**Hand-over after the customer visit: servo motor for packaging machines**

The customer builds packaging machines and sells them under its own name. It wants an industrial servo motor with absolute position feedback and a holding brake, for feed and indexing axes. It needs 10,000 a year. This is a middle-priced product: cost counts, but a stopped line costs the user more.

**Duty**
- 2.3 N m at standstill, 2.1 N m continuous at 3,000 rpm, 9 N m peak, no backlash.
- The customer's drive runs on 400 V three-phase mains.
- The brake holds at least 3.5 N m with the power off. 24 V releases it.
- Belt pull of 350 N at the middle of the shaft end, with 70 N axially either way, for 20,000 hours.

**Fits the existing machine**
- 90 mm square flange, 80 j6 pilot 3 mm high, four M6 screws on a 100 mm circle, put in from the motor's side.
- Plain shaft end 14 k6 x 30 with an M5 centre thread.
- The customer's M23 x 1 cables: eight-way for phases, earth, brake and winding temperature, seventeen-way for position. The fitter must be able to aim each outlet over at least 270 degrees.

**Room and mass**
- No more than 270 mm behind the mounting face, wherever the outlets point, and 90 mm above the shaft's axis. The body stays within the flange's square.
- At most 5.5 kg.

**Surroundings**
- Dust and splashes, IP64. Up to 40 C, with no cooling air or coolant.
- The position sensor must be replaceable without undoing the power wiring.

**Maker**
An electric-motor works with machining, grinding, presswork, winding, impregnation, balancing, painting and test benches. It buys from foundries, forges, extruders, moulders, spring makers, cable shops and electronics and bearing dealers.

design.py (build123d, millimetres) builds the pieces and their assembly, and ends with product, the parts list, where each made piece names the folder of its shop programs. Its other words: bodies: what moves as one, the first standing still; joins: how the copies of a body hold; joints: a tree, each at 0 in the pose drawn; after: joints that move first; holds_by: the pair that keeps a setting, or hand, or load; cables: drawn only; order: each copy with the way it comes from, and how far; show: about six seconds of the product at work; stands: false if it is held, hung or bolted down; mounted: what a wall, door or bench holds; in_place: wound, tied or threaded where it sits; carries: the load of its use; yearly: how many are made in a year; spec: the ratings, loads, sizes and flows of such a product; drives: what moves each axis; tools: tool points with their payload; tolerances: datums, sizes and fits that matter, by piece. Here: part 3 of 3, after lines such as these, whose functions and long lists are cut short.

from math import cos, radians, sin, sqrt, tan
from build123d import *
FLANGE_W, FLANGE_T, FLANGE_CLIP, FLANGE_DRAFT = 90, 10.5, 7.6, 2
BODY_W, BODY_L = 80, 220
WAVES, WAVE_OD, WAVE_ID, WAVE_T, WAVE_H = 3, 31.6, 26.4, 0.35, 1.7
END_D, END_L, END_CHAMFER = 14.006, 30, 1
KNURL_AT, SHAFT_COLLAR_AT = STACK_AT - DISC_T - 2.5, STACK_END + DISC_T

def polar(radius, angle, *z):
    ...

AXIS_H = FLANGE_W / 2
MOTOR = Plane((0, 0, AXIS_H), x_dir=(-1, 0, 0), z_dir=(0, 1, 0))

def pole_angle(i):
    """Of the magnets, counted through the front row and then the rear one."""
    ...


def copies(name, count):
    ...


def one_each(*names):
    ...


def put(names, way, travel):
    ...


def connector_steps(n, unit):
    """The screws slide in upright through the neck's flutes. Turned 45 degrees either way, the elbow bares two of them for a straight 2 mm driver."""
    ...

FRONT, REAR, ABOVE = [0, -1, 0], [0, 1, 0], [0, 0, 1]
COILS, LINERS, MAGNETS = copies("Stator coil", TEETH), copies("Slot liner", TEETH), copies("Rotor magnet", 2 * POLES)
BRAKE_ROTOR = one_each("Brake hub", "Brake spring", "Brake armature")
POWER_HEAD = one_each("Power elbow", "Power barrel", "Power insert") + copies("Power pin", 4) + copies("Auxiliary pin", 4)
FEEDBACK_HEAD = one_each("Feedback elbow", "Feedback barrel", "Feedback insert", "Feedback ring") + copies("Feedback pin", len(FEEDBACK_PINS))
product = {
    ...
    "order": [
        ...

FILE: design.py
        {"group": "rotor unit", "steps": [
            {"put": ["Shaft-1"]},
            *[put(name, FRONT, SHAFT_COLLAR_AT + END_L + 5) for name in ("Rotor end disc-2", "@rear core", "@front core", "Rotor end disc-1")],
            *[put(name, list(MOTOR.from_local_coords(polar(1, pole_angle(i))) - MOTOR.origin), 10) for i, name in enumerate(MAGNETS)],
            {"put": ["Rotor band-1"], "in_place": "wound"}, {"put": ["Rotor band-2"], "in_place": "wound"},
            put("Balance putty-1", FRONT, 10), put("Balance putty-2", REAR, 10),
            put(one_each("Rear bearing outer", "Rear bearing inner"), REAR, 30),  # pressed to its shoulder by a sleeve on the inner ring
            # The gap shim is chosen beforehand, with the armature set stood on the bearing in the flange
            put("Hub shim-1", FRONT, 85), put("Key-1", ABOVE, 25), put(BRAKE_ROTOR, FRONT, 85), put("Gap shim-1", FRONT, 55),
            put("@flange", FRONT, 75), put("Shaft circlip-1", FRONT, 45),  # a sleeve through the shaft opening presses on the inner ring
            put("Brake shroud-1", REAR, 170)]},  # until then the brake's gap is open to a feeler gauge all round
        # Each connector goes on whole, with its leads and plugs, which pass the sleeve one by one.
        {"group": "shield", "steps": [
            {"put": ["Rear shield-1"]}, *connector_steps(1, ["Power foot-1", *POWER_HEAD]),
            put("Earth lug-1", REAR, 20), put("Earth washer-1", REAR, 20), put("Earth screw-1", REAR, 30),
            put("Shim-1", FRONT, 50), *[put(name, FRONT, 50) for name in copies("Wave washer", WAVES)[::-1]],  # stuck in with grease
            put("Housing O-ring-2", FRONT, 10), put("Housing O-ring-3", REAR, 10), put("Dowel-3", REAR, 15)]},
        {"group": "cover", "steps": [{"put": ["Encoder cover-1"]}, *connector_steps(2, ["Feedback foot-1", *FEEDBACK_HEAD])]},
        {"put": ["Stator housing-1"]}, put("Dowel-1", FRONT, 10), put("Dowel-2", REAR, 10),
        put("@stator", REAR, 110),  # on a mandrel that is keyed in the slots' mouths and clocked by the housing's dowel
        {"put": ["Winding resin-1"], "in_place": "poured"},
        put("Brake plug-1", FRONT, 40), put("@rotor unit", FRONT, 190), put(copies("Flange screw", 4), FRONT, 30),  # plugged while the unit waits on its guide, 50 short
        put("@shield", REAR, 65), put(copies("Shield screw", 4), REAR, 60),  # it slips over the outer ring; no lead crosses this joint yet
        put(one_each("Phase plug", "Auxiliary plug"), REAR, 35),
        # The encoder's hub is plain, as sold. Direct current from U to V and W pulls the rotor onto a pole, and that angle is stored in the encoder as its zero.
        put(one_each("Encoder carrier", "Encoder rotor", "Encoder board"), REAR, 25),
        put("Central washer-1", REAR, 25), put("Central screw-1", REAR, 25), put(copies("Encoder screw", 2), REAR, 35),
        put("Encoder plug-1", [1, 0, 0], 8),
        put("@cover", REAR, 70), put(copies("Cover screw", 4), REAR, 50),
    ],
    "show": [
        {"move": {"shaft": 90}, "seconds": 0.6}, {"move": {"shaft": -180}, "seconds": 0.8},
        {"move": {"shaft": 1440}, "seconds": 2.4, "steady": True},
        {"move": {"feedback swivel": -180}, "seconds": 0.7}, {"move": {"power swivel": 180}, "seconds": 0.7},
        {"move": {"power swivel": 0}, "seconds": 0.6}, {"move": {"feedback swivel": 0}, "seconds": 0.6},
    ],
    "carries": [{"on": ["Shaft-1"], "newtons": 350}],
    "stands": False,
    "mounted": ["Front flange-1"],
    "spec": {
        "size": [FLANGE_W, BODY_L + END_L, 126],
        "grams": 4300,
        "volts": 400, "watts": 660, "ip": 64,
        "mates": [["Front flange-1", "PCD 100"], ["Shaft-1", "M5"]],
        "loads": [{"on": "Shaft-1", "newtons": 350, "way": [0, 0, -1], "at": [0, -END_L / 2, AXIS_H]},
                  {"on": "Shaft-1", "newtons": 70, "way": REAR, "at": [0, -END_L, AXIS_H]}, {"joint": "shaft", "newton_metres": 9}],
    },
}
